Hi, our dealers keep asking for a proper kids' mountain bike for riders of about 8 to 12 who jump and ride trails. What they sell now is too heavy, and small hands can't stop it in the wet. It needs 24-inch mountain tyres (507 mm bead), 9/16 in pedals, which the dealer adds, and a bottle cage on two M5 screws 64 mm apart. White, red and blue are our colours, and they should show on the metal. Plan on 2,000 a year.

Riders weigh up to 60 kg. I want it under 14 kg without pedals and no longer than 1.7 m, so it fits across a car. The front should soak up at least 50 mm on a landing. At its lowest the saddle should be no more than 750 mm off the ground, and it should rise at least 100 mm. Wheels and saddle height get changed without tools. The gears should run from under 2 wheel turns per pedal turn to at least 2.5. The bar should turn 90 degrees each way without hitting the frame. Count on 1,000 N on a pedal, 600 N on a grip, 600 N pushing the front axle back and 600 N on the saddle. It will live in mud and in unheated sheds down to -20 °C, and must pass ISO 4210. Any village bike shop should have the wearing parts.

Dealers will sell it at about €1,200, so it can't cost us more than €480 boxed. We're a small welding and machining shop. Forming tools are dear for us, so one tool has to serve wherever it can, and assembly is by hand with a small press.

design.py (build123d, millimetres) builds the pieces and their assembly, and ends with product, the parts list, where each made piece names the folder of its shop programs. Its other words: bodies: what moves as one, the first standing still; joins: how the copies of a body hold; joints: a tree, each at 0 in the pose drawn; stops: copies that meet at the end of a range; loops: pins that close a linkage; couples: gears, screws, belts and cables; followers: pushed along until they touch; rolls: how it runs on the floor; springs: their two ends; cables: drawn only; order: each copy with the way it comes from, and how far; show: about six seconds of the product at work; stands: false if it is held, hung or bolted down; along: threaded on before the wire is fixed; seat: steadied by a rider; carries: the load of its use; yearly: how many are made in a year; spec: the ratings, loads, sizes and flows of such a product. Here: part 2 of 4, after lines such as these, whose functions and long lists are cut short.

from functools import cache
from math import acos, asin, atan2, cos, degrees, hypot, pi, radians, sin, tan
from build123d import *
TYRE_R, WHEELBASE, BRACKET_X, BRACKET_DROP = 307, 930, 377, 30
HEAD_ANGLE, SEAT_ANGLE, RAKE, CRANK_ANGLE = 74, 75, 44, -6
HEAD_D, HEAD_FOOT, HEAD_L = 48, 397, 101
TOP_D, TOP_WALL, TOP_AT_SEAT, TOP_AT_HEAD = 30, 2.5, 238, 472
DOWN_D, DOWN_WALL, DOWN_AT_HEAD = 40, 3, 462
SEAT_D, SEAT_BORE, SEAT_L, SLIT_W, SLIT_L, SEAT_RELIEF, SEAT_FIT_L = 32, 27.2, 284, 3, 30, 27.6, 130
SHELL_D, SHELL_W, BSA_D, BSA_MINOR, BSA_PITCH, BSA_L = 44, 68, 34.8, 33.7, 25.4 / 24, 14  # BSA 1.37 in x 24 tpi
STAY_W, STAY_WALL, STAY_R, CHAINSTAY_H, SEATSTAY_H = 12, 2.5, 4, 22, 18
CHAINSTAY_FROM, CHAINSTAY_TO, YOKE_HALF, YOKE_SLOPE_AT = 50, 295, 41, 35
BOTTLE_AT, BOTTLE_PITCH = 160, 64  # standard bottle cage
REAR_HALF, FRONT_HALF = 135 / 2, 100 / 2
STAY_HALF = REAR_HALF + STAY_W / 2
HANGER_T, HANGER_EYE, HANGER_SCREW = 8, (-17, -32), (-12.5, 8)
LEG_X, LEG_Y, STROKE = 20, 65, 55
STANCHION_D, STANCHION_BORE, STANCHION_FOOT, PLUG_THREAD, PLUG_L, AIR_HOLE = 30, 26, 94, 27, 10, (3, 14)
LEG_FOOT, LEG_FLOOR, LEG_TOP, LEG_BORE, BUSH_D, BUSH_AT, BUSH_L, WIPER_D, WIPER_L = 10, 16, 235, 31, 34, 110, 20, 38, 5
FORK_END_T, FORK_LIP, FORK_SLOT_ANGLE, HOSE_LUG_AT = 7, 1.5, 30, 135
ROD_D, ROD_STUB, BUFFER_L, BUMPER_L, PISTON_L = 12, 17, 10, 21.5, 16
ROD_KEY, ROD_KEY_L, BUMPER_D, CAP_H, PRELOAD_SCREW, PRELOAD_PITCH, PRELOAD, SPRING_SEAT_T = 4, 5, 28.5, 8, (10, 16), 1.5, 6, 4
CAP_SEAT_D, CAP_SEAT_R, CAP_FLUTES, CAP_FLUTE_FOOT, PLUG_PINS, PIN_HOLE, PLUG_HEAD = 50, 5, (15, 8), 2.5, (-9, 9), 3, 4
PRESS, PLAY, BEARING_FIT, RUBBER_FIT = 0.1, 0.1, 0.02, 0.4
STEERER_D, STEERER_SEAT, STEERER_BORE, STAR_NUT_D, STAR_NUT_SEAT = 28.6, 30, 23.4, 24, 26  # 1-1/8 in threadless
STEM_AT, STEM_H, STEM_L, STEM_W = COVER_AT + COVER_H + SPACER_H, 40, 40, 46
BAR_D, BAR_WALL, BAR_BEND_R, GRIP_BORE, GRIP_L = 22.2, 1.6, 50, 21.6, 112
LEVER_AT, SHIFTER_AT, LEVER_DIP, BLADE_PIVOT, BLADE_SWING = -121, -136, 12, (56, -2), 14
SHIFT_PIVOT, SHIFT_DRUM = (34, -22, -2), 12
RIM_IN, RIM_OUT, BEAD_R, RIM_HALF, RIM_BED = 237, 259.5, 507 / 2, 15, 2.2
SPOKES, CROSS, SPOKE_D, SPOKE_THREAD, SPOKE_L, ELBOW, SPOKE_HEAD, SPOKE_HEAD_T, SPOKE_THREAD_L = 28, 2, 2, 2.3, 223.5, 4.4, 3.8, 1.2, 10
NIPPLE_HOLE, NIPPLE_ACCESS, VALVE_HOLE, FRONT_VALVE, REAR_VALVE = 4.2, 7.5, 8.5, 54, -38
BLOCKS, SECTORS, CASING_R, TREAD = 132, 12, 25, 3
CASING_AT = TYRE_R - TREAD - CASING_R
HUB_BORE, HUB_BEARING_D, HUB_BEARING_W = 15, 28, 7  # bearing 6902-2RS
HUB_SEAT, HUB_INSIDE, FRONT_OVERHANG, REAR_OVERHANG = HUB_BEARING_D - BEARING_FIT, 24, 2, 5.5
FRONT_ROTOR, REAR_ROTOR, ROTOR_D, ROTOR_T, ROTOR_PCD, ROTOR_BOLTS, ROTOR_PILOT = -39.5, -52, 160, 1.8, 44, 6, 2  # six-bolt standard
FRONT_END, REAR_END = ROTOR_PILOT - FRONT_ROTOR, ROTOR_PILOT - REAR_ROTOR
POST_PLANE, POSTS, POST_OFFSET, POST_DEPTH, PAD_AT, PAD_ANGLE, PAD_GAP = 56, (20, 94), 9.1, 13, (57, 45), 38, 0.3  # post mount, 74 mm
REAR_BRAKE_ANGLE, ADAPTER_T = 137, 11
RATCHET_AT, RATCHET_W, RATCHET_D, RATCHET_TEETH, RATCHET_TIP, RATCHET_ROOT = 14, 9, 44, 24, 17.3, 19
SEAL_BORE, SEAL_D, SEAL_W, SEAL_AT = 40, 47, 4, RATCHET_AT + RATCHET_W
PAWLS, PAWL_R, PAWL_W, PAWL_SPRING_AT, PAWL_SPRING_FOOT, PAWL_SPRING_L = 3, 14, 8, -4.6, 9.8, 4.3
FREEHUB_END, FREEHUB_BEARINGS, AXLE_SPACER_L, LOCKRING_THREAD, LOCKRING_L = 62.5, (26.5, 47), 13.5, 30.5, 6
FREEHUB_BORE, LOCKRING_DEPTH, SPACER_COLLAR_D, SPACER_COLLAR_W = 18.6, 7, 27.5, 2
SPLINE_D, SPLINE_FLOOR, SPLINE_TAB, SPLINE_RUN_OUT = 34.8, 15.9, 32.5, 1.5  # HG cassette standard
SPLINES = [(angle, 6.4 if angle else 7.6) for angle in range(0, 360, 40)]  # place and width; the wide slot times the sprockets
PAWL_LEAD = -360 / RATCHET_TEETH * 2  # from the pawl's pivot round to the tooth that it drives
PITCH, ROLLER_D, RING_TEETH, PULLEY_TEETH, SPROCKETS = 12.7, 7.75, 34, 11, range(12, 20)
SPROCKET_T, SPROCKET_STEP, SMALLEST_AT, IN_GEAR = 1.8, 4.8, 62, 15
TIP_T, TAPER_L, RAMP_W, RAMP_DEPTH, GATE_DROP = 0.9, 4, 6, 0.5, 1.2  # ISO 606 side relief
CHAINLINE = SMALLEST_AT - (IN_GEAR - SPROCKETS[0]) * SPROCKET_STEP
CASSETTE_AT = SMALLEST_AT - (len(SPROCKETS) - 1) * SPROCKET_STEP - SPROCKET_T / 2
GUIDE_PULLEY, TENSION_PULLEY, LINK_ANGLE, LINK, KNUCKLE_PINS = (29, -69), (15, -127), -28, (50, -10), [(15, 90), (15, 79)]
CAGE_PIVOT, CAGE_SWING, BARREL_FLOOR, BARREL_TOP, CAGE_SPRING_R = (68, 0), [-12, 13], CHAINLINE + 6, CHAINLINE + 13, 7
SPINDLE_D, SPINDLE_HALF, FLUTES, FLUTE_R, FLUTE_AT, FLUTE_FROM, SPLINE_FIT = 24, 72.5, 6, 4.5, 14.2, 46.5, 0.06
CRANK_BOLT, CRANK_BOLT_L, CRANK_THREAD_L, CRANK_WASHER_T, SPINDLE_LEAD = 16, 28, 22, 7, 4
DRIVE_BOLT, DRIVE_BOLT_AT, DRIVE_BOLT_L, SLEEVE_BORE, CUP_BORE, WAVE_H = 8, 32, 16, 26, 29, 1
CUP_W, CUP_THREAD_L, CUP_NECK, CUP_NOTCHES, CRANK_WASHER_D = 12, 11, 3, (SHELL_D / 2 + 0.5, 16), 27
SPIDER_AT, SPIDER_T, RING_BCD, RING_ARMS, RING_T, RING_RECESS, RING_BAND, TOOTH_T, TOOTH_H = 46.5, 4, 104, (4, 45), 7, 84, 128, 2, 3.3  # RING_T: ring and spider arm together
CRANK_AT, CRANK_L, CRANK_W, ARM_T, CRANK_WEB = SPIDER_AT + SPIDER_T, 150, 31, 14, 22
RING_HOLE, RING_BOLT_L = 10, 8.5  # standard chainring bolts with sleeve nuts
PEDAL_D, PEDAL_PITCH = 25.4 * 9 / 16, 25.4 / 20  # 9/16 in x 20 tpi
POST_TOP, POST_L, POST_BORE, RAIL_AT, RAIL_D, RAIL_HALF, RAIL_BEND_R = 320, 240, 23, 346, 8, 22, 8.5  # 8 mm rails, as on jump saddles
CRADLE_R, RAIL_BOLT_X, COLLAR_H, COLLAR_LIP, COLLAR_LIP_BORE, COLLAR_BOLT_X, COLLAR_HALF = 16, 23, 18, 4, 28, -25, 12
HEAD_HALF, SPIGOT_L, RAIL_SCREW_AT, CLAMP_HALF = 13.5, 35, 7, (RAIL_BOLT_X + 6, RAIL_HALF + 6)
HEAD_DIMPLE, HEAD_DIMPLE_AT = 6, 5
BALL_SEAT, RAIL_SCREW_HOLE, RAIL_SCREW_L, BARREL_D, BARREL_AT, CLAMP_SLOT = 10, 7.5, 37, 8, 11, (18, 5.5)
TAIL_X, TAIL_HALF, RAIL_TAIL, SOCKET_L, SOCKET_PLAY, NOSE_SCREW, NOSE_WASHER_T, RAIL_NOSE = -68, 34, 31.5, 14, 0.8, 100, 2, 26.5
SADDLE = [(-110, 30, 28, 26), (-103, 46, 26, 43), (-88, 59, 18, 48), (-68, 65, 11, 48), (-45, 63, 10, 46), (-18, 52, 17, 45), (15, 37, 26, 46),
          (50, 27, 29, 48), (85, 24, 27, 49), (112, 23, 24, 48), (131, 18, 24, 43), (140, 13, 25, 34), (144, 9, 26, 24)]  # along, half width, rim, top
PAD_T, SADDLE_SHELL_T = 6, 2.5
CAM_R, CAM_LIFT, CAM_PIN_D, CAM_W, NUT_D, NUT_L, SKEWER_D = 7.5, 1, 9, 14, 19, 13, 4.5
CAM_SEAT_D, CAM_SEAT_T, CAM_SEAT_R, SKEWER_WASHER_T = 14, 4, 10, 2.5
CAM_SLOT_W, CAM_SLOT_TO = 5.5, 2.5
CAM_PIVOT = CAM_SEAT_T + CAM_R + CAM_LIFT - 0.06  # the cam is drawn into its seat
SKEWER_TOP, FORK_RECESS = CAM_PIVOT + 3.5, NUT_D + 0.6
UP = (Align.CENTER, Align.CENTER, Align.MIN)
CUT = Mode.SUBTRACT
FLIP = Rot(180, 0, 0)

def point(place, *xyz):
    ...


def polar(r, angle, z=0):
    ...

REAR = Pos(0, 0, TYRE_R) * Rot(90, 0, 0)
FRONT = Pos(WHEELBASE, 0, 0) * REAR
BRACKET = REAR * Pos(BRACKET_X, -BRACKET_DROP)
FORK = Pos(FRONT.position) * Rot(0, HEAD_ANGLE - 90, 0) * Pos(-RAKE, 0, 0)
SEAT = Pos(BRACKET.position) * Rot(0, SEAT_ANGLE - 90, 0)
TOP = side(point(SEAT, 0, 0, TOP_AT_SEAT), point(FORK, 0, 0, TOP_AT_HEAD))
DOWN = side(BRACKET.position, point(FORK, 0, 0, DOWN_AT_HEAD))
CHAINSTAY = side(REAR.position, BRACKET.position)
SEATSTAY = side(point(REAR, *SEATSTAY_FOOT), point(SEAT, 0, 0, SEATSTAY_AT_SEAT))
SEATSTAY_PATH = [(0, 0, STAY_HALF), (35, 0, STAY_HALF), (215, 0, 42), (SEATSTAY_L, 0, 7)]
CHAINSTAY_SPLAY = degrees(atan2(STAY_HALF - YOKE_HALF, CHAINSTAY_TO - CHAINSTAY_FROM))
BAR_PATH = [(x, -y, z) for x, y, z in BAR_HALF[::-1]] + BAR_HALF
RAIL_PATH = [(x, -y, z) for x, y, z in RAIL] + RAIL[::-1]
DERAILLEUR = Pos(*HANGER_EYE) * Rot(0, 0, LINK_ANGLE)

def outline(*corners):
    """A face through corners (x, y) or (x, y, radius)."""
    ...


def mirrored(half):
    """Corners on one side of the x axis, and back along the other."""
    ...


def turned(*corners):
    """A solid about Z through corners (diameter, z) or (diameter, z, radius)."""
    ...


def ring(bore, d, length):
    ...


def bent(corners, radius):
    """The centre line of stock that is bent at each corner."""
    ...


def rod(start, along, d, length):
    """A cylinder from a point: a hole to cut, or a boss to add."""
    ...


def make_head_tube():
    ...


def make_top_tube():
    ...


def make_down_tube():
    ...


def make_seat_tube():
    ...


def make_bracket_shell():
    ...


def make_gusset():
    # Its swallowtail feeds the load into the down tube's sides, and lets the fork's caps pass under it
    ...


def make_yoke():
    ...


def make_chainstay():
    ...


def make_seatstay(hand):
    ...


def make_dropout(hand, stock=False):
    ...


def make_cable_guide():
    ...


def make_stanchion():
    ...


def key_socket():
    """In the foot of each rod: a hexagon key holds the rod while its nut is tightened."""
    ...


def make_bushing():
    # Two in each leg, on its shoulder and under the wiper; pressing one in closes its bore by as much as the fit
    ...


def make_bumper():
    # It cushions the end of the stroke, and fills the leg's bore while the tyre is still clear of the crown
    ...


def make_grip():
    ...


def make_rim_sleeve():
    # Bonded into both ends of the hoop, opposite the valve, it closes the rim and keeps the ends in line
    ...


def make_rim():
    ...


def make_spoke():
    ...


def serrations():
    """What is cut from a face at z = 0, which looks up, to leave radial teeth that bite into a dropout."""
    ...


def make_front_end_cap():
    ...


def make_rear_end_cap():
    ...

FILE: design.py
def make_rotor():
    r = ROTOR_D / 2
    with BuildPart() as part:
        with BuildSketch():
            Circle(r)
            Circle(17, mode=CUT)
            with PolarLocations(0, ROTOR_BOLTS):
                add(outline(*[(p.X, p.Y, radius) for p, radius in ((polar(28, -8), 3), (polar(28, 24), 4), (polar(65, 70), 2), (polar(66, 52), 40),
                                                                   (polar(66, 35), 40), (polar(65, 17), 3))]), mode=CUT)
            with PolarLocations(r + 18.5, 12):
                Circle(20, mode=CUT)
            for radius, start, d in ((74.5, 10, 5), (70.5, 20, 5), (75.5, 24, 3), (71, 2, 4)):
                with PolarLocations(radius, 12, start):
                    Circle(d / 2, mode=CUT)
            with PolarLocations(ROTOR_PCD / 2, ROTOR_BOLTS):
                Circle(2.65, mode=CUT)
        extrude(amount=ROTOR_T)
    return part.part


def ratchet_teeth():
    return outline(*[tuple(polar(r, k * 360 / RATCHET_TEETH + a))[:2] for k in range(RATCHET_TEETH)
                     for r, a in ((RATCHET_TIP, -2), (RATCHET_TIP, 0), (RATCHET_ROOT, 5), (RATCHET_ROOT, 7))])


def make_ratchet_ring():
    # Knurled outside, to carry the drive into the hub
    with BuildPart() as part:
        add(ring(30, RATCHET_D + PRESS, RATCHET_W))
        extrude(ratchet_teeth(), RATCHET_W, mode=CUT)
    return part.part


def make_pawl():
    tip, heel = [polar(r, PAWL_LEAD + a) - Vector(PAWL_R, 0) for r, a in ((RATCHET_ROOT, 5.4), (RATCHET_TIP, 0.5))]
    with BuildPart() as part:
        with BuildSketch() as profile:
            Circle(1.95)
            add(outline((1.2, -1), (-1.3, -1), (0.1, PAWL_SPRING_AT + 1.3), (0.1, PAWL_SPRING_AT - 3), (heel.X, heel.Y), (tip.X, tip.Y)))
            fillet(profile.vertices().filter_by_position(Axis.Y, -2, -1), 0.5)
        extrude(amount=PAWL_W)
    return part.part


def make_pawl_spring():
    return ring(1.8, 2.3, PAWL_SPRING_L)


def sprocket_bore():
    with BuildSketch() as sketch:
        Circle(SPLINE_D / 2 + PLAY)
        for angle, width in SPLINES:
            Rectangle(SPLINE_D, width - 2 * PLAY, angle, (Align.MIN, Align.CENTER), CUT)
        Circle(SPLINE_TAB / 2)
        fillet(sketch.vertices(), 0.3)
    return sketch.face()


def spline_slot(width):
    """Seen from outside, with x along the hub; it runs out in the freehub's flange."""
    start, half = CASSETTE_AT - SPLINE_RUN_OUT, width / 2
    return outline(*mirrored([(start, half, SPLINE_RUN_OUT), (FREEHUB_END + 4, half)]))


def make_freehub_body():
    start, (inner, outer) = RATCHET_AT + 0.4, FREEHUB_BEARINGS
    with BuildPart() as part:
        add(turned((FREEHUB_BORE, start), (33, start), (33, SEAL_AT + 0.4), (SEAL_BORE - 1, SEAL_AT + 0.4), (SEAL_BORE, SEAL_AT + 1.2), (SEAL_BORE, CASSETTE_AT),
                   (SPLINE_D, CASSETTE_AT), (SPLINE_D, FREEHUB_END), (HUB_SEAT, FREEHUB_END), (HUB_SEAT, inner), (22, inner), (22, inner - 1), (FREEHUB_BORE, inner - 1)))
        for angle, width in SPLINES:
            extrude(Plane(polar(SPLINE_FLOOR, angle), (0, 0, 1), polar(1, angle)) * spline_slot(width), 6, mode=CUT)
        add([rod((0, 0, FREEHUB_END), (0, 0, -1), d, depth)
             for d, depth in ((LOCKRING_THREAD, LOCKRING_DEPTH), (LOCKRING_THREAD - 1.1, FREEHUB_END - outer - HUB_BEARING_W))], mode=CUT)
        with BuildSketch(Plane.XY.offset(start)):
            with PolarLocations(PAWL_R, PAWLS):
                Circle(2)
                add(outline((1.9, 0), (-1.2, 0), (-3.6, -12), (6, -12), (6, -1)))
        extrude(amount=PAWL_W + 0.3, mode=CUT)
        with PolarLocations(0, PAWLS):
            add(rod((PAWL_SPRING_FOOT, PAWL_SPRING_AT, start + PAWL_W / 2), (1, 0, 0), 2.5, 5), mode=CUT)
    return part.part


def pitch_radius(teeth):
    return PITCH / 2 / sin(pi / teeth)


def toothed(teeth, play=0.05):
    """A wheel for 1/2 x 3/32 in chain; the fewer its teeth, the wider their gaps open for the rollers to swing in."""
    seat, flank = ROLLER_D / 2 + play, radians(max(22, 12 + 190 / teeth))
    with BuildSketch() as sketch:
        Circle(pitch_radius(teeth) + TOOTH_H)
        with PolarLocations(pitch_radius(teeth), teeth):
            add(outline((-seat / sin(flank), 0, seat), *[(3.6, s * (3.6 + seat / sin(flank)) * tan(flank)) for s in (-1, 1)]), mode=CUT)
    return sketch.face()


def tooth_relief(teeth, thickness):
    """The rings that taper a wheel's teeth on both sides, to lead in a chain that runs askew."""
    tips, relief = 2 * (pitch_radius(teeth) + TOOTH_H), (thickness - TIP_T) / 2
    return [turned((tips - 2 * TAPER_L, z), (tips + 2 * TAPER_L, z), (tips + 2 * TAPER_L, z + 2 * s * relief)) for z, s in ((0, 1), (thickness, -1))]


def ramps(teeth):
    """Two opposite hollows, up which the chain's plates climb from the next smaller sprocket to a shortened tooth."""
    step, r = 360 / teeth, pitch_radius(teeth)
    return [(polar(r - 3, (k + 1.5) * step), polar(r + 1, k * step)) for k in (0, teeth // 2) if teeth > SPROCKETS[0]]


def sprocket_blank(teeth):
    with BuildSketch() as sketch:
        add(toothed(teeth))
        add(sprocket_bore(), mode=CUT)
        with Locations(*[Rot(0, 0, (k + 0.5) * 360 / teeth) * Pos(pitch_radius(teeth) + TOOTH_H, 0) for k in (0, teeth // 2)]):
            Rectangle(2 * GATE_DROP, PITCH / 2, mode=CUT)
    return sketch.face()


def make_sprocket(teeth):
    with BuildPart() as part:
        extrude(sprocket_blank(teeth), SPROCKET_T, (0, 0, 1))
        add(tooth_relief(teeth, SPROCKET_T), mode=CUT)
        for start, end in ramps(teeth):
            with BuildSketch(Plane.XY.offset(SPROCKET_T)):
                SlotCenterPoint((start + end) / 2, end, RAMP_W)
            extrude(amount=-RAMP_DEPTH, mode=CUT)
    return part.part


def make_sprocket_spacer():
    return ring(35, 39, SPROCKET_STEP - SPROCKET_T)


def lockring_splines():
    # For the twelve-spline lockring tool
    return outline(*[tuple(polar(r, 30 * k + a))[:2] for k in range(12) for r, a in ((10.7, -6), (10.7, 6), (11.8, 8), (11.8, 22))])


def make_lockring():
    with BuildPart() as part:
        add(turned((20, -LOCKRING_L), (LOCKRING_THREAD, -LOCKRING_L), (LOCKRING_THREAD, -2), (28.6, -2), (28.6, 0), (38, 0), (38, 2), (20, 2)))
        with BuildSketch(Plane.XY.offset(-LOCKRING_L)):
            add(lockring_splines())
        extrude(amount=LOCKRING_L + 2, mode=CUT)
    return part.part


# ---------------------------------------------------------------- cranks

def spindle_splines():
    with BuildSketch() as sketch:
        Circle((SPINDLE_D - 0.02 - SPLINE_FIT) / 2)
        with PolarLocations(FLUTE_AT, FLUTES):
            Circle(FLUTE_R + SPLINE_FIT / 2, mode=CUT)
    return sketch.face()


def make_spindle():
    # The splines are tight on every flank. Each bolt draws its crank on until the washer meets the spindle's end, so no bolt loads the bearings
    floor = SPINDLE_HALF - CRANK_THREAD_L
    with BuildPart() as part:
        add(turned((14, 0), (SPINDLE_D - 0.02, 0), (SPINDLE_D - 0.02, SPINDLE_HALF - SPINDLE_LEAD), (SPINDLE_D - 0.6, SPINDLE_HALF), (CRANK_BOLT, SPINDLE_HALF),
                   (CRANK_BOLT, floor), (CRANK_BOLT - 1, floor), (CRANK_BOLT - 1, floor - 3), (14, floor - 3)))
        with BuildSketch(Plane.XY.offset(FLUTE_FROM)):
            with PolarLocations(FLUTE_AT, FLUTES):
                Circle(FLUTE_R)
        extrude(amount=SPINDLE_HALF, mode=CUT)
        mirror(about=Plane.XY)
    return part.part


def lever_outline(hub, eye, length):
    """Two circles on the x axis and the lines that touch both."""
    lean = asin((hub - eye) / length)
    near, far = [(x + r * sin(lean), r * cos(lean)) for x, r in ((0, hub), (length, eye))]
    with BuildSketch() as sketch:
        with BuildLine():
            Line(near, far)
            ThreePointArc(far, (length + eye, 0), (far[0], -far[1]))
            Line((far[0], -far[1]), (near[0], -near[1]))
            ThreePointArc((near[0], -near[1]), (-hub, 0), near)
        make_face()
    return sketch.face()


def crank_forging(stock):
    # One die serves both hands
    middle, hub, eye = CRANK_W - ARM_T / 2, 19, 14.5
    with BuildPart() as part:
        with BuildSketch(Plane.XY.offset(middle)):
            add(lever_outline(hub, eye, CRANK_L))
        extrude(amount=ARM_T / 2, taper=7)
        mirror(about=Plane.XY.offset(middle))
        fillet(part.edges().group_by(Axis.Z)[-1], 4)
        fillet(part.edges().group_by(Axis.Z)[0], 2)
        with BuildSketch(Plane((0, 0, middle), (1, 0, 0), (0, 0, -1))):
            add(lever_outline(hub - 0.5, 11, DRIVE_BOLT_AT))
        extrude(amount=middle + stock, taper=5)
        fillet(part.edges(Select.NEW), 2.5)
    return part.part


def make_crank(hand):
    with BuildPart() as part:
        add(crank_forging(0))
        extrude(spindle_splines(), CRANK_W, mode=CUT)
        add(rod((0, 0, CRANK_WEB), (0, 0, 1), CRANK_WASHER_D + 1, CRANK_W), mode=CUT)
        add(rod((CRANK_L, 0, 0), (0, 0, 1), PEDAL_D, CRANK_W), mode=CUT)  # left-handed in the left crank
        if hand > 0:
            add(rod((DRIVE_BOLT_AT, 0, 0), (0, 0, 1), DRIVE_BOLT, DRIVE_BOLT_L - SPIDER_T + 2), mode=CUT)
    return part.part


def make_crank_washer():
    return ring(CRANK_BOLT + 0.5, CRANK_WASHER_D, CRANK_WASHER_T)


def make_spider():
    # Bolted to the right crank, which drives it. Its arms step outward round the flat chainring, to keep that in line with the sprockets
    with BuildPart() as part:
        with BuildSketch():
            add(lever_outline(25, 9, DRIVE_BOLT_AT))
            with PolarLocations(0, *RING_ARMS):
                add(outline(*mirrored([(0, 13), (RING_BCD / 2 + 7, 8, 6)])))
            add(spindle_splines(), mode=CUT)
            with PolarLocations(RING_BCD / 2, *RING_ARMS):
                Circle(RING_HOLE / 2, mode=CUT)
            with Locations((DRIVE_BOLT_AT, 0)):
                Circle((DRIVE_BOLT + PLAY) / 2, mode=CUT)
        extrude(amount=RING_T)
        with BuildSketch(Plane.XY.offset(SPIDER_T)):  # the crank's seat
            add(lever_outline(DRIVE_BOLT_AT, 11, DRIVE_BOLT_AT))
        extrude(amount=RING_T, mode=CUT)
        add(ring(RING_RECESS, RING_BAND, RING_T - SPIDER_T), mode=CUT)  # the chainring's seat
    return part.part


def make_chainring():
    with BuildPart() as part:
        extrude(toothed(RING_TEETH), TOOTH_T)
        add(tooth_relief(RING_TEETH, TOOTH_T), mode=CUT)
        Cylinder(RING_BAND / 2, RING_T - SPIDER_T, align=UP)
        with BuildSketch() as window:
            Circle(56)
            with PolarLocations(0, *RING_ARMS):
                add(outline((44, -7, 4), (60, -19), (60, 19), (44, 7, 4)), mode=CUT)
            fillet(window.vertices().filter_by(lambda v: hypot(v.X, v.Y) > 55 and min(abs(v.X), abs(v.Y)) > 1), 7)
            with PolarLocations(RING_BCD / 2, *RING_ARMS):
                Circle(RING_HOLE / 2)
        extrude(amount=RING_T, mode=CUT)
    return part.part

def make_bracket_cup():
    # Outboard BSA cup, left-handed on the drive side
    with BuildPart() as part:
        add(turned((CUP_BORE, -CUP_THREAD_L), (BSA_D, -CUP_THREAD_L), (BSA_D, -2), (32.8, -2), (32.8, 0), (SHELL_D, 0), (SHELL_D, CUP_W), (37 - BEARING_FIT, CUP_W),
                   (37 - BEARING_FIT, CUP_W - 7.5), (33, CUP_W - 7.5), (33, CUP_NECK), (CUP_BORE, CUP_NECK)))
        with BuildSketch(Plane.XY.offset(CUP_NECK)):
            with PolarLocations(*CUP_NOTCHES):  # for the sixteen-notch spanner
                Circle(2)
        extrude(amount=CUP_W, mode=CUT)
    return part.part


def make_spindle_spacer(length):
    return ring(SPINDLE_D + PLAY, 28, length)


def make_bracket_sleeve():
    # It stands in the two cups and keeps the frame's water off the bearings
    shoulder, d = SHELL_W / 2 - CUP_THREAD_L - 0.3, CUP_BORE - PLAY / 2
    half = [(CUP_BORE + 2, shoulder), (d, shoulder), (d, shoulder + 8), (SLEEVE_BORE, shoulder + 8)]
    return turned(*[(across, -z) for across, z in half[::-1]], *half)

# ---------------------------------------------------------------- seat and quick releases

def make_seat_post():
    # 27.2 mm post
    return turned((POST_BORE - 1, 0), (SEAT_BORE - PLAY / 2, 0), (SEAT_BORE - PLAY / 2, POST_L), (POST_BORE, POST_L), (POST_BORE, POST_L - SPIGOT_L - 2),
                  (POST_BORE - 1, POST_L - SPIGOT_L - 2))


def make_post_head():
    rail = RAIL_AT - POST_TOP
    with BuildPart() as part:
        with BuildSketch(Plane.XZ):
            add(outline((-17, 0), (17, 0), (31, 9, 3), (31, 17, 3), (-31, 17, 3), (-31, 9, 3)))
            with Locations((0, rail)):
                Circle(CRADLE_R, mode=CUT)
        extrude(amount=HEAD_HALF, both=True)
        add(rod((0, 0, 0), (0, 0, -1), POST_BORE - PLAY, SPIGOT_L))
        with Locations((-RAIL_BOLT_X, 0, RAIL_SCREW_AT), (RAIL_BOLT_X, 0, RAIL_SCREW_AT)):  # ball seats, in which the screws lean
            Sphere(BALL_SEAT / 2, mode=CUT)
            add([rod((0, 0, 0), (0, 0, -1), BALL_SEAT, 10), rod((0, 0, 0), (0, 0, 1), RAIL_SCREW_HOLE, 12)], mode=CUT)
        add([rod((0, s * HEAD_HALF, HEAD_DIMPLE_AT), (0, -s, 0), HEAD_DIMPLE, 2) for s in (-1, 1)], mode=CUT)
    return part.part


def make_cradle():
    with BuildPart() as part:
        with BuildSketch(Plane.XZ):
            Circle(CRADLE_R)
            with Locations((0, -1.5)):
                Rectangle(3 * CRADLE_R, 3 * CRADLE_R, align=(Align.CENTER, Align.MIN), mode=CUT)
        extrude(amount=CLAMP_HALF[1], both=True)
        add([rod((-2 * CRADLE_R, y, PLAY), (1, 0, 0), RAIL_D + 2 * PLAY, 4 * CRADLE_R) for y in (-RAIL_HALF, RAIL_HALF)], mode=CUT)
    return part.part


def make_rail_clamp():
    with BuildPart() as part:
        with BuildSketch(Plane.YZ):
            add(outline(*mirrored([(1.5, CLAMP_HALF[1]), (7, CLAMP_HALF[1], 2), (10.5, 12, 10)])), rotation=90)
            with Locations((-RAIL_HALF, -PLAY), (RAIL_HALF, -PLAY)):
                Circle(RAIL_D / 2 + PLAY, mode=CUT)
        extrude(amount=CLAMP_HALF[0], both=True)
        add([rod((x, -30, BARREL_AT), (0, 1, 0), BARREL_D, 60) for x in (-RAIL_BOLT_X, RAIL_BOLT_X)], mode=CUT)
        with BuildSketch():
            with PolarLocations(CLAMP_SLOT[0] + 10, 2):
                SlotOverall(20, CLAMP_SLOT[1])
        extrude(amount=BARREL_AT, mode=CUT)
    return part.part


def make_saddle_rail():
    path = bent(RAIL_PATH, RAIL_BEND_R)
    with BuildPart() as part:
        with BuildSketch(Plane(path @ 0, z_dir=path % 0)):
            Circle(RAIL_D / 2)
        sweep(path=path)
    return part.part


@cache
def saddle_dome(depth):
    """The saddle's form, so far under its skin; it runs on below the rim."""
    (tail, *_), (nose, *_), sections = SADDLE[0], SADDLE[-1], []
    for x, half, rim, top in SADDLE:
        x, half, foot = x + depth * (1 - 2 * (x - tail) / (nose - tail)), max(half - depth, 3), rim - 8 - depth
        arch = [Vector(x, half * y, foot + (top - depth - foot) * z) for y, z in ((-1, 0), (-0.88, 0.55), (-0.55, 0.9), (0, 1), (0.55, 0.9), (0.88, 0.55), (1, 0))]
        sections.append(Wire([Edge.make_spline(arch, parameters=list(range(7))), Edge.make_line(arch[-1], arch[0])]))
    return Solid.make_loft(sections)


def under_saddle():
    """All that lies below the saddle's rim."""
    with BuildPart() as part:
        with BuildSketch(Plane.XZ):
            with BuildLine():
                rim = Spline((-150, 28), *[(x, z) for x, _, z, _ in SADDLE], (180, 26))
                Polyline(rim @ 1, (180, -30), (-150, -30), rim @ 0)
            make_face()
        extrude(amount=110, both=True)
    return part.part


def make_saddle_pad():
    # Self-skinning foam in place of a separate cover
    with BuildPart() as part:
        add(saddle_dome(0))
        add(saddle_dome(PAD_T), mode=CUT)
        add(under_saddle(), mode=CUT)
    return part.part


def saddle_bosses():
    # The rail's ends are bonded into deep sockets under the sitter, tied by a rib; at the nose a screw and washer hold its loop against another
    mouth, bore = RAIL_TAIL - SOCKET_L, RAIL_D + SOCKET_PLAY  # room for the bent rail's scatter, which a methacrylate glue fills
    with BuildPart() as part:
        with Locations((NOSE_SCREW, 0, RAIL_NOSE)):
            add(turned((3.6, -3.2), (8.4, -3.2), (9, 15), (3.2, 15)))
        with Locations((TAIL_X, -TAIL_HALF), (TAIL_X, TAIL_HALF)):
            add(turned((bore + 1, mouth), (13.4, mouth), (14.2, RAIL_TAIL + 10), (0, RAIL_TAIL + 10), (0, RAIL_TAIL + 2), (5, RAIL_TAIL + 2), (5.5, RAIL_TAIL),
                       (bore, RAIL_TAIL), (bore + 0.25, mouth + 1)))
        with BuildSketch(Plane.XY.offset(RAIL_NOSE + RAIL_D / 2)):
            with Locations((NOSE_SCREW - 9, 0)):
                Rectangle(2, 40)
        extrude(amount=15, taper=-0.5)
        with BuildSketch(Plane.XY.offset(mouth + 6)):
            with Locations((TAIL_X, 0)):
                Rectangle(2, 2 * TAIL_HALF - 10)
        extrude(amount=20, taper=-0.5)
    return part.part


def make_saddle_shell():
    with BuildPart() as part:
        add(saddle_dome(PAD_T))
        add(saddle_dome(PAD_T + SADDLE_SHELL_T).cut(*saddle_bosses().solids()), mode=CUT)
        add(under_saddle(), mode=CUT)
    return part.part


def make_seat_collar():
    with BuildPart() as part:
        with BuildSketch() as plan:
            Circle(SEAT_D / 2 + 3.5)
            add(outline(*mirrored([(0, COLLAR_HALF), (COLLAR_BOLT_X - 7, COLLAR_HALF, 3)])))
            fillet(plan.vertices().filter_by_position(Axis.X, -20, 0), 3.5)
            Circle(COLLAR_LIP_BORE / 2, mode=CUT)  # the lip rests on the seat tube and stays clear of the post
            Rectangle(2 * SEAT_D, SLIT_W, align=(Align.MAX, Align.CENTER), mode=CUT)
        extrude(amount=COLLAR_H / 2, both=True)
        add(rod((0, 0, COLLAR_H / 2 - COLLAR_LIP), (0, 0, -1), SEAT_D, COLLAR_H), mode=CUT)
        add([rod((COLLAR_BOLT_X, 0, 0), (0, y, 0), d, COLLAR_HALF) for y, d in ((-1, 5.5), (1, 5))], mode=CUT)
    return part.part


def make_cam_lever():
    with BuildPart() as part:
        with BuildSketch() as profile:
            with Locations(polar(CAM_LIFT, -105)):  # shut, the cam stands 15 degrees past centre
                Circle(CAM_R)
            add(outline((0, -4), (28, 3, 50), (62, -5, 1.4), (63, -1.5, 1.4), (28, 7.5, 60), (0, 5.5)))
            fillet(profile.vertices().filter_by_position(Axis.X, 1, 9), 3.5)
            Circle(CAM_PIN_D / 2, mode=CUT)
        extrude(amount=CAM_W / 2, both=True)
        with Locations((CAM_SLOT_TO, 0, 0)):
            Box(20, 30, CAM_SLOT_W, align=(Align.MAX, Align.CENTER, Align.CENTER), mode=CUT)
    return part.part


def make_cam_pin():
    with BuildPart() as part:
        Cylinder((CAM_PIN_D - PLAY) / 2, CAM_W)
        add(rod((0, -CAM_PIN_D, 0), (0, 1, 0), 5, 2 * CAM_PIN_D), mode=CUT)
    return part.part


def make_cam_seat():
    # Greased brass, so that the hand's force goes into the clamp
    with BuildPart() as part:
        add(ring(5.5, CAM_SEAT_D, CAM_SEAT_T + 1.5))
        add(rod((0, -CAM_SEAT_D, CAM_SEAT_T + CAM_SEAT_R), (0, 1, 0), 2 * CAM_SEAT_R, 2 * CAM_SEAT_D), mode=CUT)
    return part.part


def make_skewer(reach):
    """A quick release's rod, which reaches so far beyond the cam's seat."""
    top = SKEWER_TOP
    return turned((0, -reach), (5, -reach), (5, NUT_L - reach), (SKEWER_D, NUT_L - reach), (SKEWER_D, top - 10), (5, top - 10), (5, top), (0, top))


def make_skewer_washer():
    with BuildPart() as part:
        add(ring(5.5, NUT_D, SKEWER_WASHER_T))
        add(FLIP * serrations(), mode=CUT)
    return part.part


def make_axle_nut():
    # Its rim is knurled for the fingers
    with BuildPart() as part:
        add(turned((5, 0), (NUT_D, 0), (NUT_D, 5), (15, NUT_L, 1.5), (5, NUT_L)))
        add(FLIP * serrations(), mode=CUT)
    return part.part


# ---------------------------------------------------------------- bought parts

def screw(d, length, head, height, button=False, key=None):
    with BuildPart() as part:
        crown = [(head, 0.15 * height, 0.3), (0.7 * head, 0.8 * height, height), (0.4 * head, height)] if button else [(head, 0.9 * height), (0.9 * head, height)]
        add(turned((0, -length), (0.78 * d, -length), (d, 0.6 - length), (d, 0), (head, 0), *crown, (0, height)))
        with BuildSketch(Plane.XY.offset(height)):
            RegularPolygon(key / 2 if key else (0.3 if button else 0.4) * d, 6, major_radius=False)
        extrude(amount=-(key or 0.55 * height), mode=CUT)
    return part.part


def make_cap_screw(d, length):
    return screw(d, length, {5: 8.5, 6: 10}[d], d)


def make_hanger_screw():
    return turned((0, -12), (4, -12), (4, -2.48), (8.96, 0), (0, 0))


def make_foot_nut():
    with BuildPart() as part:
        with BuildSketch():
            RegularPolygon(6.5, 6, major_radius=False)
            Circle(4, mode=CUT)
        extrude(amount=6.8)
        add(ring(8, 12, 9.2))
    return part.part


def make_rail_screw():
    with BuildPart() as part:
        Sphere(BALL_SEAT / 2)
        add(rod((0, 0, 3), (0, 0, -1), BALL_SEAT - 0.5, BALL_SEAT), mode=Mode.INTERSECT)
        add(rod((0, 0, 0), (0, 0, -1), 5, RAIL_SCREW_L))
        with BuildSketch():
            RegularPolygon(2, 6, major_radius=False)
        extrude(amount=3, mode=CUT)
    return part.part


def make_barrel_nut():
    with BuildPart() as part:
        Cylinder(BARREL_D / 2, 14, rotation=(90, 0, 0))
        Cylinder(2.5, BARREL_D + 2, mode=CUT)
    return part.part


def make_chainring_nut():
    back = RING_T - RING_BOLT_L
    return turned((8, back), (12, back), (12, 0), (RING_HOLE - PLAY, 0), (RING_HOLE - PLAY, RING_T - 0.5), (8, RING_T - 0.5))


def make_rim_tape():
    bed = [(BEAD_R - 3, 5), (BEAD_R, 9)]
    with BuildPart() as part:
        with BuildSketch(Plane.XZ.rotated((0, 0, 180))):
            add(outline(*mirrored([*bed, *[(r + 0.6, z) for r, z in bed[::-1]]])))
        revolve(axis=Axis.Z)
        add(rod((RIM_IN, 0, 0), (1, 0, 0), VALVE_HOLE, 25), mode=CUT)
    return part.part


def make_rivet_nut():
    return turned((5, -11), (7, -11), (7, -DOWN_WALL - 2), (9, -DOWN_WALL - 1.6), (9, -DOWN_WALL - 0.55), (7, -DOWN_WALL - 0.55), (7, 0), (10, 0), (10, 1), (5, 1))


def make_star_nut():
    return turned((6, 0), (10, 0), (10, 1), (STAR_NUT_D + PRESS, 3), (STAR_NUT_D + PRESS, 4), (10, 2), (10, 8), (STAR_NUT_D + PRESS, 10),
                  (STAR_NUT_D + PRESS, 11), (10, 9), (10, 12), (6, 12))


def make_wiper():
    seat, lip = WIPER_D + 2 * RUBBER_FIT, STANCHION_D - 3 * RUBBER_FIT
    return turned((STANCHION_D + 1, 0), (seat, 0), (seat, WIPER_L + 2), (STANCHION_D + 3, WIPER_L + 6), (lip, WIPER_L + 6), (lip, WIPER_L + 3))


def make_damper_body():
    return turned((ROD_D + PLAY, -PLUG_HEAD), (29, -PLUG_HEAD), (29, 0), (PLUG_THREAD, 0), (PLUG_THREAD, PLUG_L), (22, PLUG_L), (22, 170), (0, 170), (0, 110),
                  (ROD_D + PLAY, 110))


def make_damper_rod():
    with BuildPart() as part:
        add(turned((0, -ROD_STUB), (8, -ROD_STUB), (8, 0), (ROD_D, 0), (ROD_D, 125), (0, 125)))
        add(key_socket(), mode=CUT)
    return part.part


def make_preload_screw():
    d, length = PRELOAD_SCREW
    with BuildPart() as part:
        add(turned((0, -length), (d - 1.2, -length), (d, 0.6 - length), (d, 0), (0, 0)))
        with BuildSketch():
            RegularPolygon(2.5, 6, major_radius=False)
        extrude(amount=-6, mode=CUT)
    return part.part


def make_freehub_seal():
    lip = SEAL_BORE - RUBBER_FIT
    return turned((SEAL_D - 3, 0), (SEAL_D + RUBBER_FIT, 0), (SEAL_D + RUBBER_FIT, SEAL_W), (SEAL_D - 3, SEAL_W), (SEAL_D - 3, 1.8),
                  (lip + 0.6, 2.6), (lip, 2.1), (lip + 1.6, 0.9))


def make_bracket_bearing():
    inner, outer = [Pos(0, 0, 3.5) * Torus(14.7, r) for r in (1.5, 1.52)]
    return ring(SPINDLE_D, 28.5, 7) + inner, ring(28.9, 37, 7) - outer


def make_nipple():
    return turned((2.4, -11), (4, -11), (4, -0.26), (6.2, 0.4), (6.2, 1.4), (4.5, 2.4), (SPOKE_THREAD, 2.4), (SPOKE_THREAD, -6), (2.4, -6))


def make_tyre():
    def across(r, angle):
        return CASING_AT + r * cos(radians(angle)), r * sin(radians(angle))
    angles = (10, 30, 50, 70, 85, 100, 115, 130)
    with BuildPart() as part:
        with BuildSketch(Plane.XZ):
            add(outline(*[across(CASING_R / cos(radians(10)), a) for a in (*[-a for a in angles[::-1]], *angles)],
                        (RIM_OUT + 0.3, RIM_HALF - 2.5), (BEAD_R, RIM_HALF - 2.5), (BEAD_R, 10), (RIM_OUT + 0.6, 10),
                        *[across(CASING_R - 2, a) for a in (130, 100, 70, 40, 13, -13, -40, -70, -100, -130)],
                        (RIM_OUT + 0.6, -10), (BEAD_R, -10), (BEAD_R, 2.5 - RIM_HALF), (RIM_OUT + 0.3, 2.5 - RIM_HALF)))
        revolve(axis=Axis.Z, revolution_arc=360 / SECTORS)
        for row in range(-3, 4):
            face = Plane.XZ * outline(*[across(r, 20 * row + a) for r, a in ((CASING_R - 0.7, -7.5), (CASING_R + TREAD, -5.5), (CASING_R + TREAD, 5.5),
                                                                             (CASING_R - 0.7, 7.5))])
            with PolarLocations(0, BLOCKS // SECTORS, (0.01 + row % 2 * 0.5) * 360 / BLOCKS, 360 / SECTORS):
                add(Solid.revolve(face, 0.48 * 360 / BLOCKS, Axis.Z))
    # The sector's skin, without its ends, goes all round
    skin = part.faces().sort_by(SortBy.AREA, reverse=True)
    ends = skin.filter_by(GeomType.PLANE).filter_by(lambda face: abs(face.normal_at().Z) < 0.01)[:2]
    return Solid(Shell([face.rotate(Axis.Z, k * 360 / SECTORS) for face in skin - ends for k in range(SECTORS)]))


def make_inner_tube():
    with BuildPart() as part:
        Torus(CASING_AT, CASING_R - 2.8)
        add(rod((CASING_AT - 20, 0, 0), (-1, 0, 0), 8.3, CASING_AT - 20 - RIM_IN + 17))
        Torus(CASING_AT, CASING_R - 3.8, mode=CUT)
    return part.part


@cache
def chain_run():
    """The chain's pins, and the turn of each wheel that puts a tooth gap under one."""
    wheels = [((BRACKET_X, -BRACKET_DROP), RING_TEETH, -1), (TENSION_PULLEY, PULLEY_TEETH, -1), (GUIDE_PULLEY, PULLEY_TEETH, 1), ((0, 0), IN_GEAR, -1)]
    wheels = [(Vector(at), teeth, turn, pitch_radius(teeth)) for at, teeth, turn in wheels]
    headings = [degrees(atan2((b - a).Y, (b - a).X) - asin((tb * rb - ta * ra) / (b - a).length))
                for (a, _, ta, ra), (b, _, tb, rb) in zip(wheels, wheels[1:] + wheels[:1])]
    wraps = []
    for k, (at, teeth, turn, r) in enumerate(wheels):
        step, start = 360 / teeth, headings[k - 1] - 90 * turn
        wrap = (headings[k] - headings[k - 1]) * turn % 360
        first = (start - CRANK_ANGLE) % step if k == 0 else (wrap - round(wrap / step) * step) / 2
        wraps.append([at + polar(r, start + turn * (first + i * step)) for i in range(round((wrap - first) / step) + 1)])
    pins = []
    for wrap, after in zip(wraps, wraps[1:] + wraps[:1]):
        links = round((after[0] - wrap[-1]).length / PITCH)
        if after is wraps[0]:
            links += (len(pins) + len(wrap) + links - 1) % 2
        pins += wrap + [wrap[-1] + (after[0] - wrap[-1]) * (i / links) for i in range(1, links)]
    return pins, [degrees(atan2((wrap[0] - w[0]).Y, (wrap[0] - w[0]).X)) for wrap, w in zip(wraps, wheels)]


def make_chain():
    # Flat facets, and links evenly spread along the straight runs
    pins, _ = chain_run()
    with BuildPart() as pin:
        for d, sides, half in ((ROLLER_D, 10, 1.2), (3.8, 5, 3.55)):
            with BuildSketch():
                RegularPolygon(d / 2, sides)
            extrude(amount=half, both=True)
    plates = []
    for k, (a, b) in enumerate(zip(pins, pins[1:] + pins[:1])):
        length = (b - a).length
        end = [(-4.1, 1.4), (-2.3, 3.5), (1, 4.1)]
        face = Plane(a, b - a, (0, 0, 1)) * Face(Wire.make_polygon(mirrored([*end, (length / 2, 2.8), *[(length - x, y) for x, y in end[::-1]]])))
        plates += [Pos(0, 0, s * (1.3 + k % 2)) * Solid.extrude(face, (0, 0, s * 0.9)) for s in (-1, 1)]
    return plates[0].fuse(*plates[1:], *[Pos(at) * pin.part for at in pins])


def make_caliper():
    low, high = POSTS
    x, y = PAD_AT
    with BuildPart() as part:
        with BuildSketch():
            add(outline((x - 13, y - 13, 8), (x + 31, y - 19, 10), (x + 35, y + 12, 12), (x + 12, y + 30, 8), (x - 11, y + 15, 8)))
        extrude(amount=15, both=True)
        fillet(part.edges().filter_by(Plane.XY), 4)
        add(rod((0, 0, -4.7), (0, 0, 1), ROTOR_D + 6, 9.4), mode=CUT)
        with BuildSketch(Plane.XY.offset(POST_OFFSET)):
            add(outline((POST_PLANE, low - 7), (POST_PLANE + 8, low - 7, 2), (POST_PLANE + 8, high + 7, 2), (POST_PLANE, high + 7)))
        extrude(amount=6, both=True)
        add(rod((x + 18, y + 15, 8), (0, 1, 0), 8, 22))
        with BuildSketch(Plane.XY):
            with Locations(Location(PAD_AT, PAD_ANGLE)):
                Rectangle(14, 23)
        extrude(amount=4.7, both=True, mode=CUT)
        for start, d in ((POST_PLANE - 1, 6.4), (POST_PLANE + 8, 11)):  # slots, to centre it on the rotor
            with BuildSketch(Plane.YZ.offset(start)):
                with Locations(*[(y, POST_OFFSET) for y in POSTS]):
                    SlotCenterToCenter(2.4, d, rotation=90)
            extrude(amount=40, mode=CUT)
    return part.part


def make_brake_pad():
    with BuildPart() as part:
        with BuildSketch(Plane.XY.offset(ROTOR_T / 2 + PAD_GAP)):
            RectangleRounded(13, 22, 3)
        extrude(amount=4.7 - ROTOR_T / 2 - PAD_GAP)
    return part.part

def make_lever_body(hand):
    x, z = BLADE_PIVOT
    with BuildPart() as part:
        with BuildSketch(Plane.XZ):
            add(outline((10, 6), (10, -6), (24, -12, 6), (30, -44, 5), (56, -44, 6), (x + 8, z - 8, 8), (x + 7, z + 8, 6), (30, 6, 10)))
        extrude(amount=9, both=True)
        fillet(part.edges().filter_by(Plane.XZ), 3)
        with BuildSketch(Plane((42, 0, -27), (1, 0, 0), (0, hand, 0))):  # reservoir
            RectangleRounded(24, 30, 6)
        extrude(amount=16, taper=6)
        add([rod((42, hand * 16, z), (0, hand, 0), 5, 1.2) for z in (-36, -18)])
        add(rod((0, 0, -6.5), (0, 0, 1), BAR_D + 7, 13))
        add([rod((x0, hand * 17, 0), (1, 0, 0), d, length) for x0, d, length in ((-6, 10, 13), (-9, 7, 3))])  # the clamp's lug and screw
        add(rod((44, 0, -40), (0.35, 0, -1), 9, 24))
        add(rod((0, 0, -10), (0, 0, 1), BAR_D, 20), mode=CUT)
        with BuildSketch(Plane.XZ):
            add(outline((x - 18, z - 9), (x + 20, z - 9), (x + 20, z + 20), (x - 18, z + 20)))
        extrude(amount=4.1, both=True, mode=CUT)
        add(rod((x, -8, z), (0, 1, 0), 5, 16))
    return part.part


def make_lever_blade():
    with BuildPart() as part:
        with BuildSketch(Plane.XZ):
            add(outline((-8, -6, 4), (6, -7, 5), (7, 14, 15), (0, 42, 25), (8, 78, 20), (20, 90, 2), (16, 95, 2), (2, 82, 22), (-8, 42, 30), (-4, 14, 15)))
            Circle(2.55, mode=CUT)
        extrude(amount=4, both=True)
    return part.part


def make_shifter_body():
    x, y, z = SHIFT_PIVOT
    with BuildPart() as part:
        with Locations(Pos(x, y, z) * Rot(-90, 0, 0)):
            add(turned((0, 0), (38, 0, 5), (42, 12, 4), (0, 12)))
        add(rod((0, 0, -5), (0, 0, 1), BAR_D + 6, 10))
        with BuildSketch():
            add(outline((-2, -12), (20, -20), (24, -11), (9, -10)))
        extrude(amount=5, both=True)
        add(rod((x - SHIFT_DRUM, y + 6, z), (0, 0, -1), 9, 32))
        add(rod((0, 0, -10), (0, 0, 1), BAR_D, 20), mode=CUT)
        add(rod(SHIFT_PIVOT, (0, -1, 0), 6, 6))
    return part.part

def make_shifter_lever():
    with BuildPart() as part:
        with BuildSketch(Plane.XZ.offset(PLAY)):
            add(outline((9, -9, 7), (9, 9, 7), (-26, 16, 10), (-36, 34, 3), (-46, 28, 3), (-34, 4, 14), (-8, -9, 6)))
            Circle(3.05, mode=CUT)
        extrude(amount=5)
    return part.part


def make_derailleur_knuckle():
    face = REAR_HALF + HANGER_T
    with BuildPart() as part:
        add(turned((10.2, face), (21, face), (21, face + 19, 3), (14, face + 19), (14, face + 16), (10.2, face + 16)))
        with BuildSketch(Plane.XZ):
            add(outline((7.5, face + 0.5), (20, face + 0.5, 3), (20, face + 18, 3), (7.5, face + 18)))
        extrude(amount=9, both=True)
        with Locations((21, 0, face)):
            Box(21, 12.2, 60, mode=CUT)
        add([rod((x, -8, z), (0, 1, 0), 3, 16) for x, z in KNUCKLE_PINS])
    return part.part


def make_derailleur_link():
    with BuildPart() as part:
        with BuildSketch(Plane.XZ):
            SlotCenterPoint((LINK[0] / 2, LINK[1] / 2), LINK, 7)
            with Locations((0, 0), LINK):
                Circle(1.55, mode=CUT)
        extrude(amount=6, both=True)
    return part.part


def make_derailleur_lower_knuckle():
    x, foot = KNUCKLE_PINS[0][0] + LINK[0], BARREL_TOP + 0.2
    with BuildPart() as part:
        with BuildSketch(Plane.XZ):
            add(outline((x - 6, foot), (x + 13, foot), (x + 13, 85, 8), (x - 6, 85, 4)))
        extrude(amount=10, both=True)
        fillet(part.edges().filter_by(Plane.XZ).filter_by_position(Axis.Z, foot + 1, 90), 2.5)
        with Locations((x - 5.5, 0, foot + 3)):
            Box(20, 12.2, 40, align=UP, mode=CUT)
        add([rod((px + LINK[0], -8, pz + LINK[1]), (0, 1, 0), 3, 16) for px, pz in KNUCKLE_PINS])
        with Locations(CAGE_PIVOT):
            add(turned((0, CHAINLINE + 4), (6, CHAINLINE + 4), (6, foot), (23, foot), (23, foot + 3), (0, foot + 3)))
            add(rod((CAGE_SPRING_R, 0, foot), (0, 0, 1), 1.5, 2.5), mode=CUT)
    return part.part


def make_derailleur_spring():
    # Wound up in the cage's barrel, with a leg in the cage and one in the knuckle, it swings the cage back and keeps the chain taut
    with BuildPart() as part:
        with Locations((0, 0, BARREL_FLOOR)):
            add(ring(2 * CAGE_SPRING_R - 1.6, 2 * CAGE_SPRING_R + 1.6, BARREL_TOP - BARREL_FLOOR))
        add([rod((s * CAGE_SPRING_R, 0, z), (0, 0, s), 1.4, 2) for s, z in ((-1, BARREL_FLOOR), (1, BARREL_TOP))])
    return part.part


def make_derailleur_cage():
    (gx, gy), (tx, ty), pivot = GUIDE_PULLEY, TENSION_PULLEY, DERAILLEUR * Pos(CAGE_PIVOT)
    with BuildPart() as part:
        with BuildSketch(Plane.XY.offset(CHAINLINE + 4)):
            with Locations(GUIDE_PULLEY, TENSION_PULLEY):
                Circle(19)
            add(outline((gx - 9, gy), (gx + 22, gy - 4), (tx + 12, ty), (tx - 30, ty - 6, 3), (tx - 28, ty + 8, 3), (tx - 10, ty + 20)))
        extrude(amount=2)
        with BuildSketch(Plane.XY.offset(CHAINLINE + 5)):
            add(outline((gx + 12, gy + 2, 4), (tx - 18, ty + 20, 4), (tx - 10, ty + 7, 4), (gx + 27, gy - 9, 4)))
        extrude(amount=7.5, taper=15)
        with Locations((tx, ty, CHAINLINE + 6)):
            add(turned((18, 0), (26, 0), (24, 3), (20, 3)))
        with BuildSketch(Plane.XY.offset(CHAINLINE - 4)):
            SlotCenterPoint(((gx + tx) / 2, (gy + ty) / 2), GUIDE_PULLEY, 22)
        extrude(amount=-1.3)
        add([rod((*at, CHAINLINE - 5), (0, 0, 1), 8, 13) for at in (GUIDE_PULLEY, TENSION_PULLEY)])
        add(pivot * rod((0, 0, BARREL_TOP), (0, 0, -1), 22, BARREL_TOP - CHAINLINE - 4))
        add([pivot * rod((x, 0, BARREL_FLOOR), (0, 0, s), d, 10 if s > 0 else 2) for x, s, d in ((0, 1, 17), (0, -1, 6.1), (-CAGE_SPRING_R, -1, 1.5))], mode=CUT)
    return part.part


def make_pulley():
    with BuildPart() as part:
        extrude(toothed(PULLEY_TEETH, 0.6), 1, both=True)
        Cylinder(9, 7.8)
        Cylinder(4.05, 8, mode=CUT)
    return part.part


# ---------------------------------------------------------------- places

CRANKS = BRACKET * Rot(0, 0, CRANK_ANGLE)
ARMS = [CRANKS * Rot(0, turn, 0) * Pos(0, 0, CRANK_AT) for turn in (0, 180)]
CASSETTE = REAR * Rot(0, 0, chain_run()[1][3])
FRONT_WHEEL, REAR_WHEEL = FRONT * Rot(0, 0, FRONT_VALVE), REAR * Rot(0, 0, REAR_VALVE)
LACED = [FRONT_WHEEL * FLIP, REAR_WHEEL]
ROTORS = [FRONT_WHEEL * Pos(0, 0, FRONT_ROTOR) * FLIP, REAR_WHEEL * Pos(0, 0, REAR_ROTOR) * FLIP]
CALIPERS = [FRONT * Location((0, 0, FRONT_ROTOR - ROTOR_T / 2), 270 - HEAD_ANGLE) * FLIP, REAR * Location((0, 0, REAR_ROTOR - ROTOR_T / 2), REAR_BRAKE_ANGLE) * FLIP]
PAWL_PLACES = [CASSETTE * Rot(0, 0, 360 / PAWLS * k) * Pos(PAWL_R, 0, RATCHET_AT + 0.55) for k in range(PAWLS)]
LEFT_LEG, RIGHT_LEG = LEGS = [FORK * Pos(LEG_X, s * LEG_Y, 0) for s in (1, -1)]
STEM = FORK * Pos(0, 0, STEM_AT + STEM_H / 2)
BAR = Pos(point(STEM, STEM_L, 0, 0))
BAR_ENDS = [BAR * Plane(b, Vector(0, 0, 1).cross(Vector(b) - Vector(a)) * -s, Vector(b) - Vector(a)).location * Rot(0, 0, s * LEVER_DIP)
            for a, b, s in ((*BAR_PATH[-2:], 1), (*BAR_PATH[1::-1], -1))]
LEVERS = [end * Pos(0, 0, LEVER_AT) for end in BAR_ENDS]
BLADES = [lever * Pos(BLADE_PIVOT[0], 0, BLADE_PIVOT[1]) for lever in LEVERS]
SHIFTER = BAR_ENDS[1] * Pos(0, 0, SHIFTER_AT)
SADDLE_AT, COLLAR = SEAT * Pos(0, 0, RAIL_AT), SEAT * Pos(0, 0, SEAT_L + COLLAR_LIP - COLLAR_H / 2)
LINKS = [REAR * DERAILLEUR * Pos(x, 0, z) for x, z in KNUCKLE_PINS]
CAGE = REAR * DERAILLEUR * Pos(CAGE_PIVOT)
CLAMPED_AT = [FRONT_HALF + FORK_END_T - FORK_LIP, REAR_HALF + STAY_W]
SPANS = [2 * half + SKEWER_WASHER_T for half in CLAMPED_AT]
REACHES = [*[span + NUT_L - 1 for span in SPANS], 2 * COLLAR_HALF]
RELEASES = [FRONT * Location((0, 0, CLAMPED_AT[0] - SPANS[0]), 70) * FLIP, REAR * Location((0, 0, CLAMPED_AT[1] - SPANS[1]), 20) * FLIP,
            COLLAR * Pos(COLLAR_BOLT_X, -COLLAR_HALF, 0) * Rot(90, 0, -10)]
CAMS = [release * Pos(0, 0, CAM_PIVOT) * Rot(90, 0, 0) for release in RELEASES]
NUTS = [release * Pos(0, 0, -span) * FLIP for release, span in zip(RELEASES, SPANS)]
SEATSTAY_SPLAY = degrees(atan2(STAY_HALF - SEATSTAY_PATH[2][2], SEATSTAY_PATH[2][0] - SEATSTAY_PATH[1][0]))
CHAINSTAYS = [CHAINSTAY * Rot(turn, 0, 0) * Pos(CHAINSTAY_FROM, 0, STAY_HALF) * Rot(0, CHAINSTAY_SPLAY, 0) for turn in (0, 180)]
GUIDES = [*[TOP * Pos(x, -TOP_D / 2, 0) * FLIP for x in (112, 324, 406)],
          *[SEATSTAY * Rot(turn, 0, 0) * Pos(*SEATSTAY_PATH[1]) * Rot(0, SEATSTAY_SPLAY, 0) * Pos(x, SEATSTAY_H / 2, 0) for turn, x in ((0, 165), (180, 35))],
          SEAT * Rot(0, 0, 110) * Plane((SEAT_D / 2, 0, 125), (0, 0, 1), (0, 1, 0)).location,
          CHAINSTAYS[0] * Plane((100, 2.5, -STAY_W / 2), (1, 0, 0), (0, 1, 0)).location]
BOTTLE_BOSSES = [DOWN * Pos(BOTTLE_AT + k * BOTTLE_PITCH, DOWN_D / 2, 0) * Rot(-90, 0, 0) for k in range(2)]
HUB_BEARINGS = [*[FRONT * Pos(0, 0, z) for z in (-FRONT_END, FRONT_END - HUB_BEARING_W)],
                *[REAR * Pos(0, 0, z) for z in (-REAR_END, RATCHET_AT - 1 - HUB_BEARING_W, *FREEHUB_BEARINGS)]]
CUPS = [BRACKET * turn * Pos(0, 0, SHELL_W / 2) for turn in (Rot(0, 0, 0), FLIP)]
BRACKET_FACE = SHELL_W / 2 + CUP_W - 0.5

if __name__ == "__main__":
    chainstay, cable_guide, rivet_nut = make_chainstay(), make_cable_guide(), make_rivet_nut()
    stanchion, bushing, wiper, bumper = make_stanchion(), make_bushing(), make_wiper(), make_bumper()
    rim, spoke, nipple, tyre, inner_tube = make_rim(), make_spoke(), make_nipple(), make_tyre(), make_inner_tube()
    rotor, grip, foot_nut, rim_sleeve, skewer_washer = make_rotor(), make_grip(), make_foot_nut(), make_rim_sleeve(), make_skewer_washer()
    front_cap, rear_cap = make_front_end_cap(), make_rear_end_cap()
    pawl, pawl_spring, sprocket_spacer, cup = make_pawl(), make_pawl_spring(), make_sprocket_spacer(), make_bracket_cup()
    cam_lever, cam_pin, cam_seat, axle_nut = make_cam_lever(), make_cam_pin(), make_cam_seat(), make_axle_nut()
    caliper, pad, blade, link, pulley = make_caliper(), make_brake_pad(), make_lever_blade(), make_derailleur_link(), make_pulley()
    crank_washer, ring_nut, rim_tape = make_crank_washer(), make_chainring_nut(), make_rim_tape()
    hub_inner, hub_outer = ring(HUB_BORE, 19.2, HUB_BEARING_W), ring(19.6, HUB_BEARING_D, HUB_BEARING_W)
    bracket_inner, bracket_outer = make_bracket_bearing()
    bottle_screw, stem_screw, brake_screw, adapter_screw = make_cap_screw(5, 16), make_cap_screw(5, 20), make_cap_screw(6, 18), make_cap_screw(6, 22)
    rotor_screw, ring_bolt, crank_bolt = screw(5, 10, 9.5, 2.75, True), screw(8, RING_BOLT_L, 12, 2, key=5), screw(CRANK_BOLT, CRANK_BOLT_L, 19, 2, key=10)
    rail_screw, barrel_nut = make_rail_screw(), make_barrel_nut()
    assembly = Compound(children=[
        FORK * Pos(0, 0, HEAD_FOOT) * make_head_tube(),  # Head tube-1
        TOP * make_top_tube(),  # Top tube-1
        DOWN * make_down_tube(),  # Down tube-1
        DOWN * make_gusset(),  # Gusset-1
        SEAT * make_seat_tube(),  # Seat tube-1
        BRACKET * make_bracket_shell(),  # Bracket shell-1
        CHAINSTAY * Pos(CHAINSTAY_TO, 0, 0) * make_yoke(),  # Yoke-1
        *[at * chainstay for at in CHAINSTAYS],  # Chainstay
        SEATSTAY * make_seatstay(1),  # Right seatstay-1
        SEATSTAY * make_seatstay(-1),  # Left seatstay-1
        REAR * Pos(0, 0, REAR_HALF) * make_dropout(1),  # Right dropout-1
        REAR * Pos(0, 0, -REAR_HALF - STAY_W) * make_dropout(-1),  # Left dropout-1
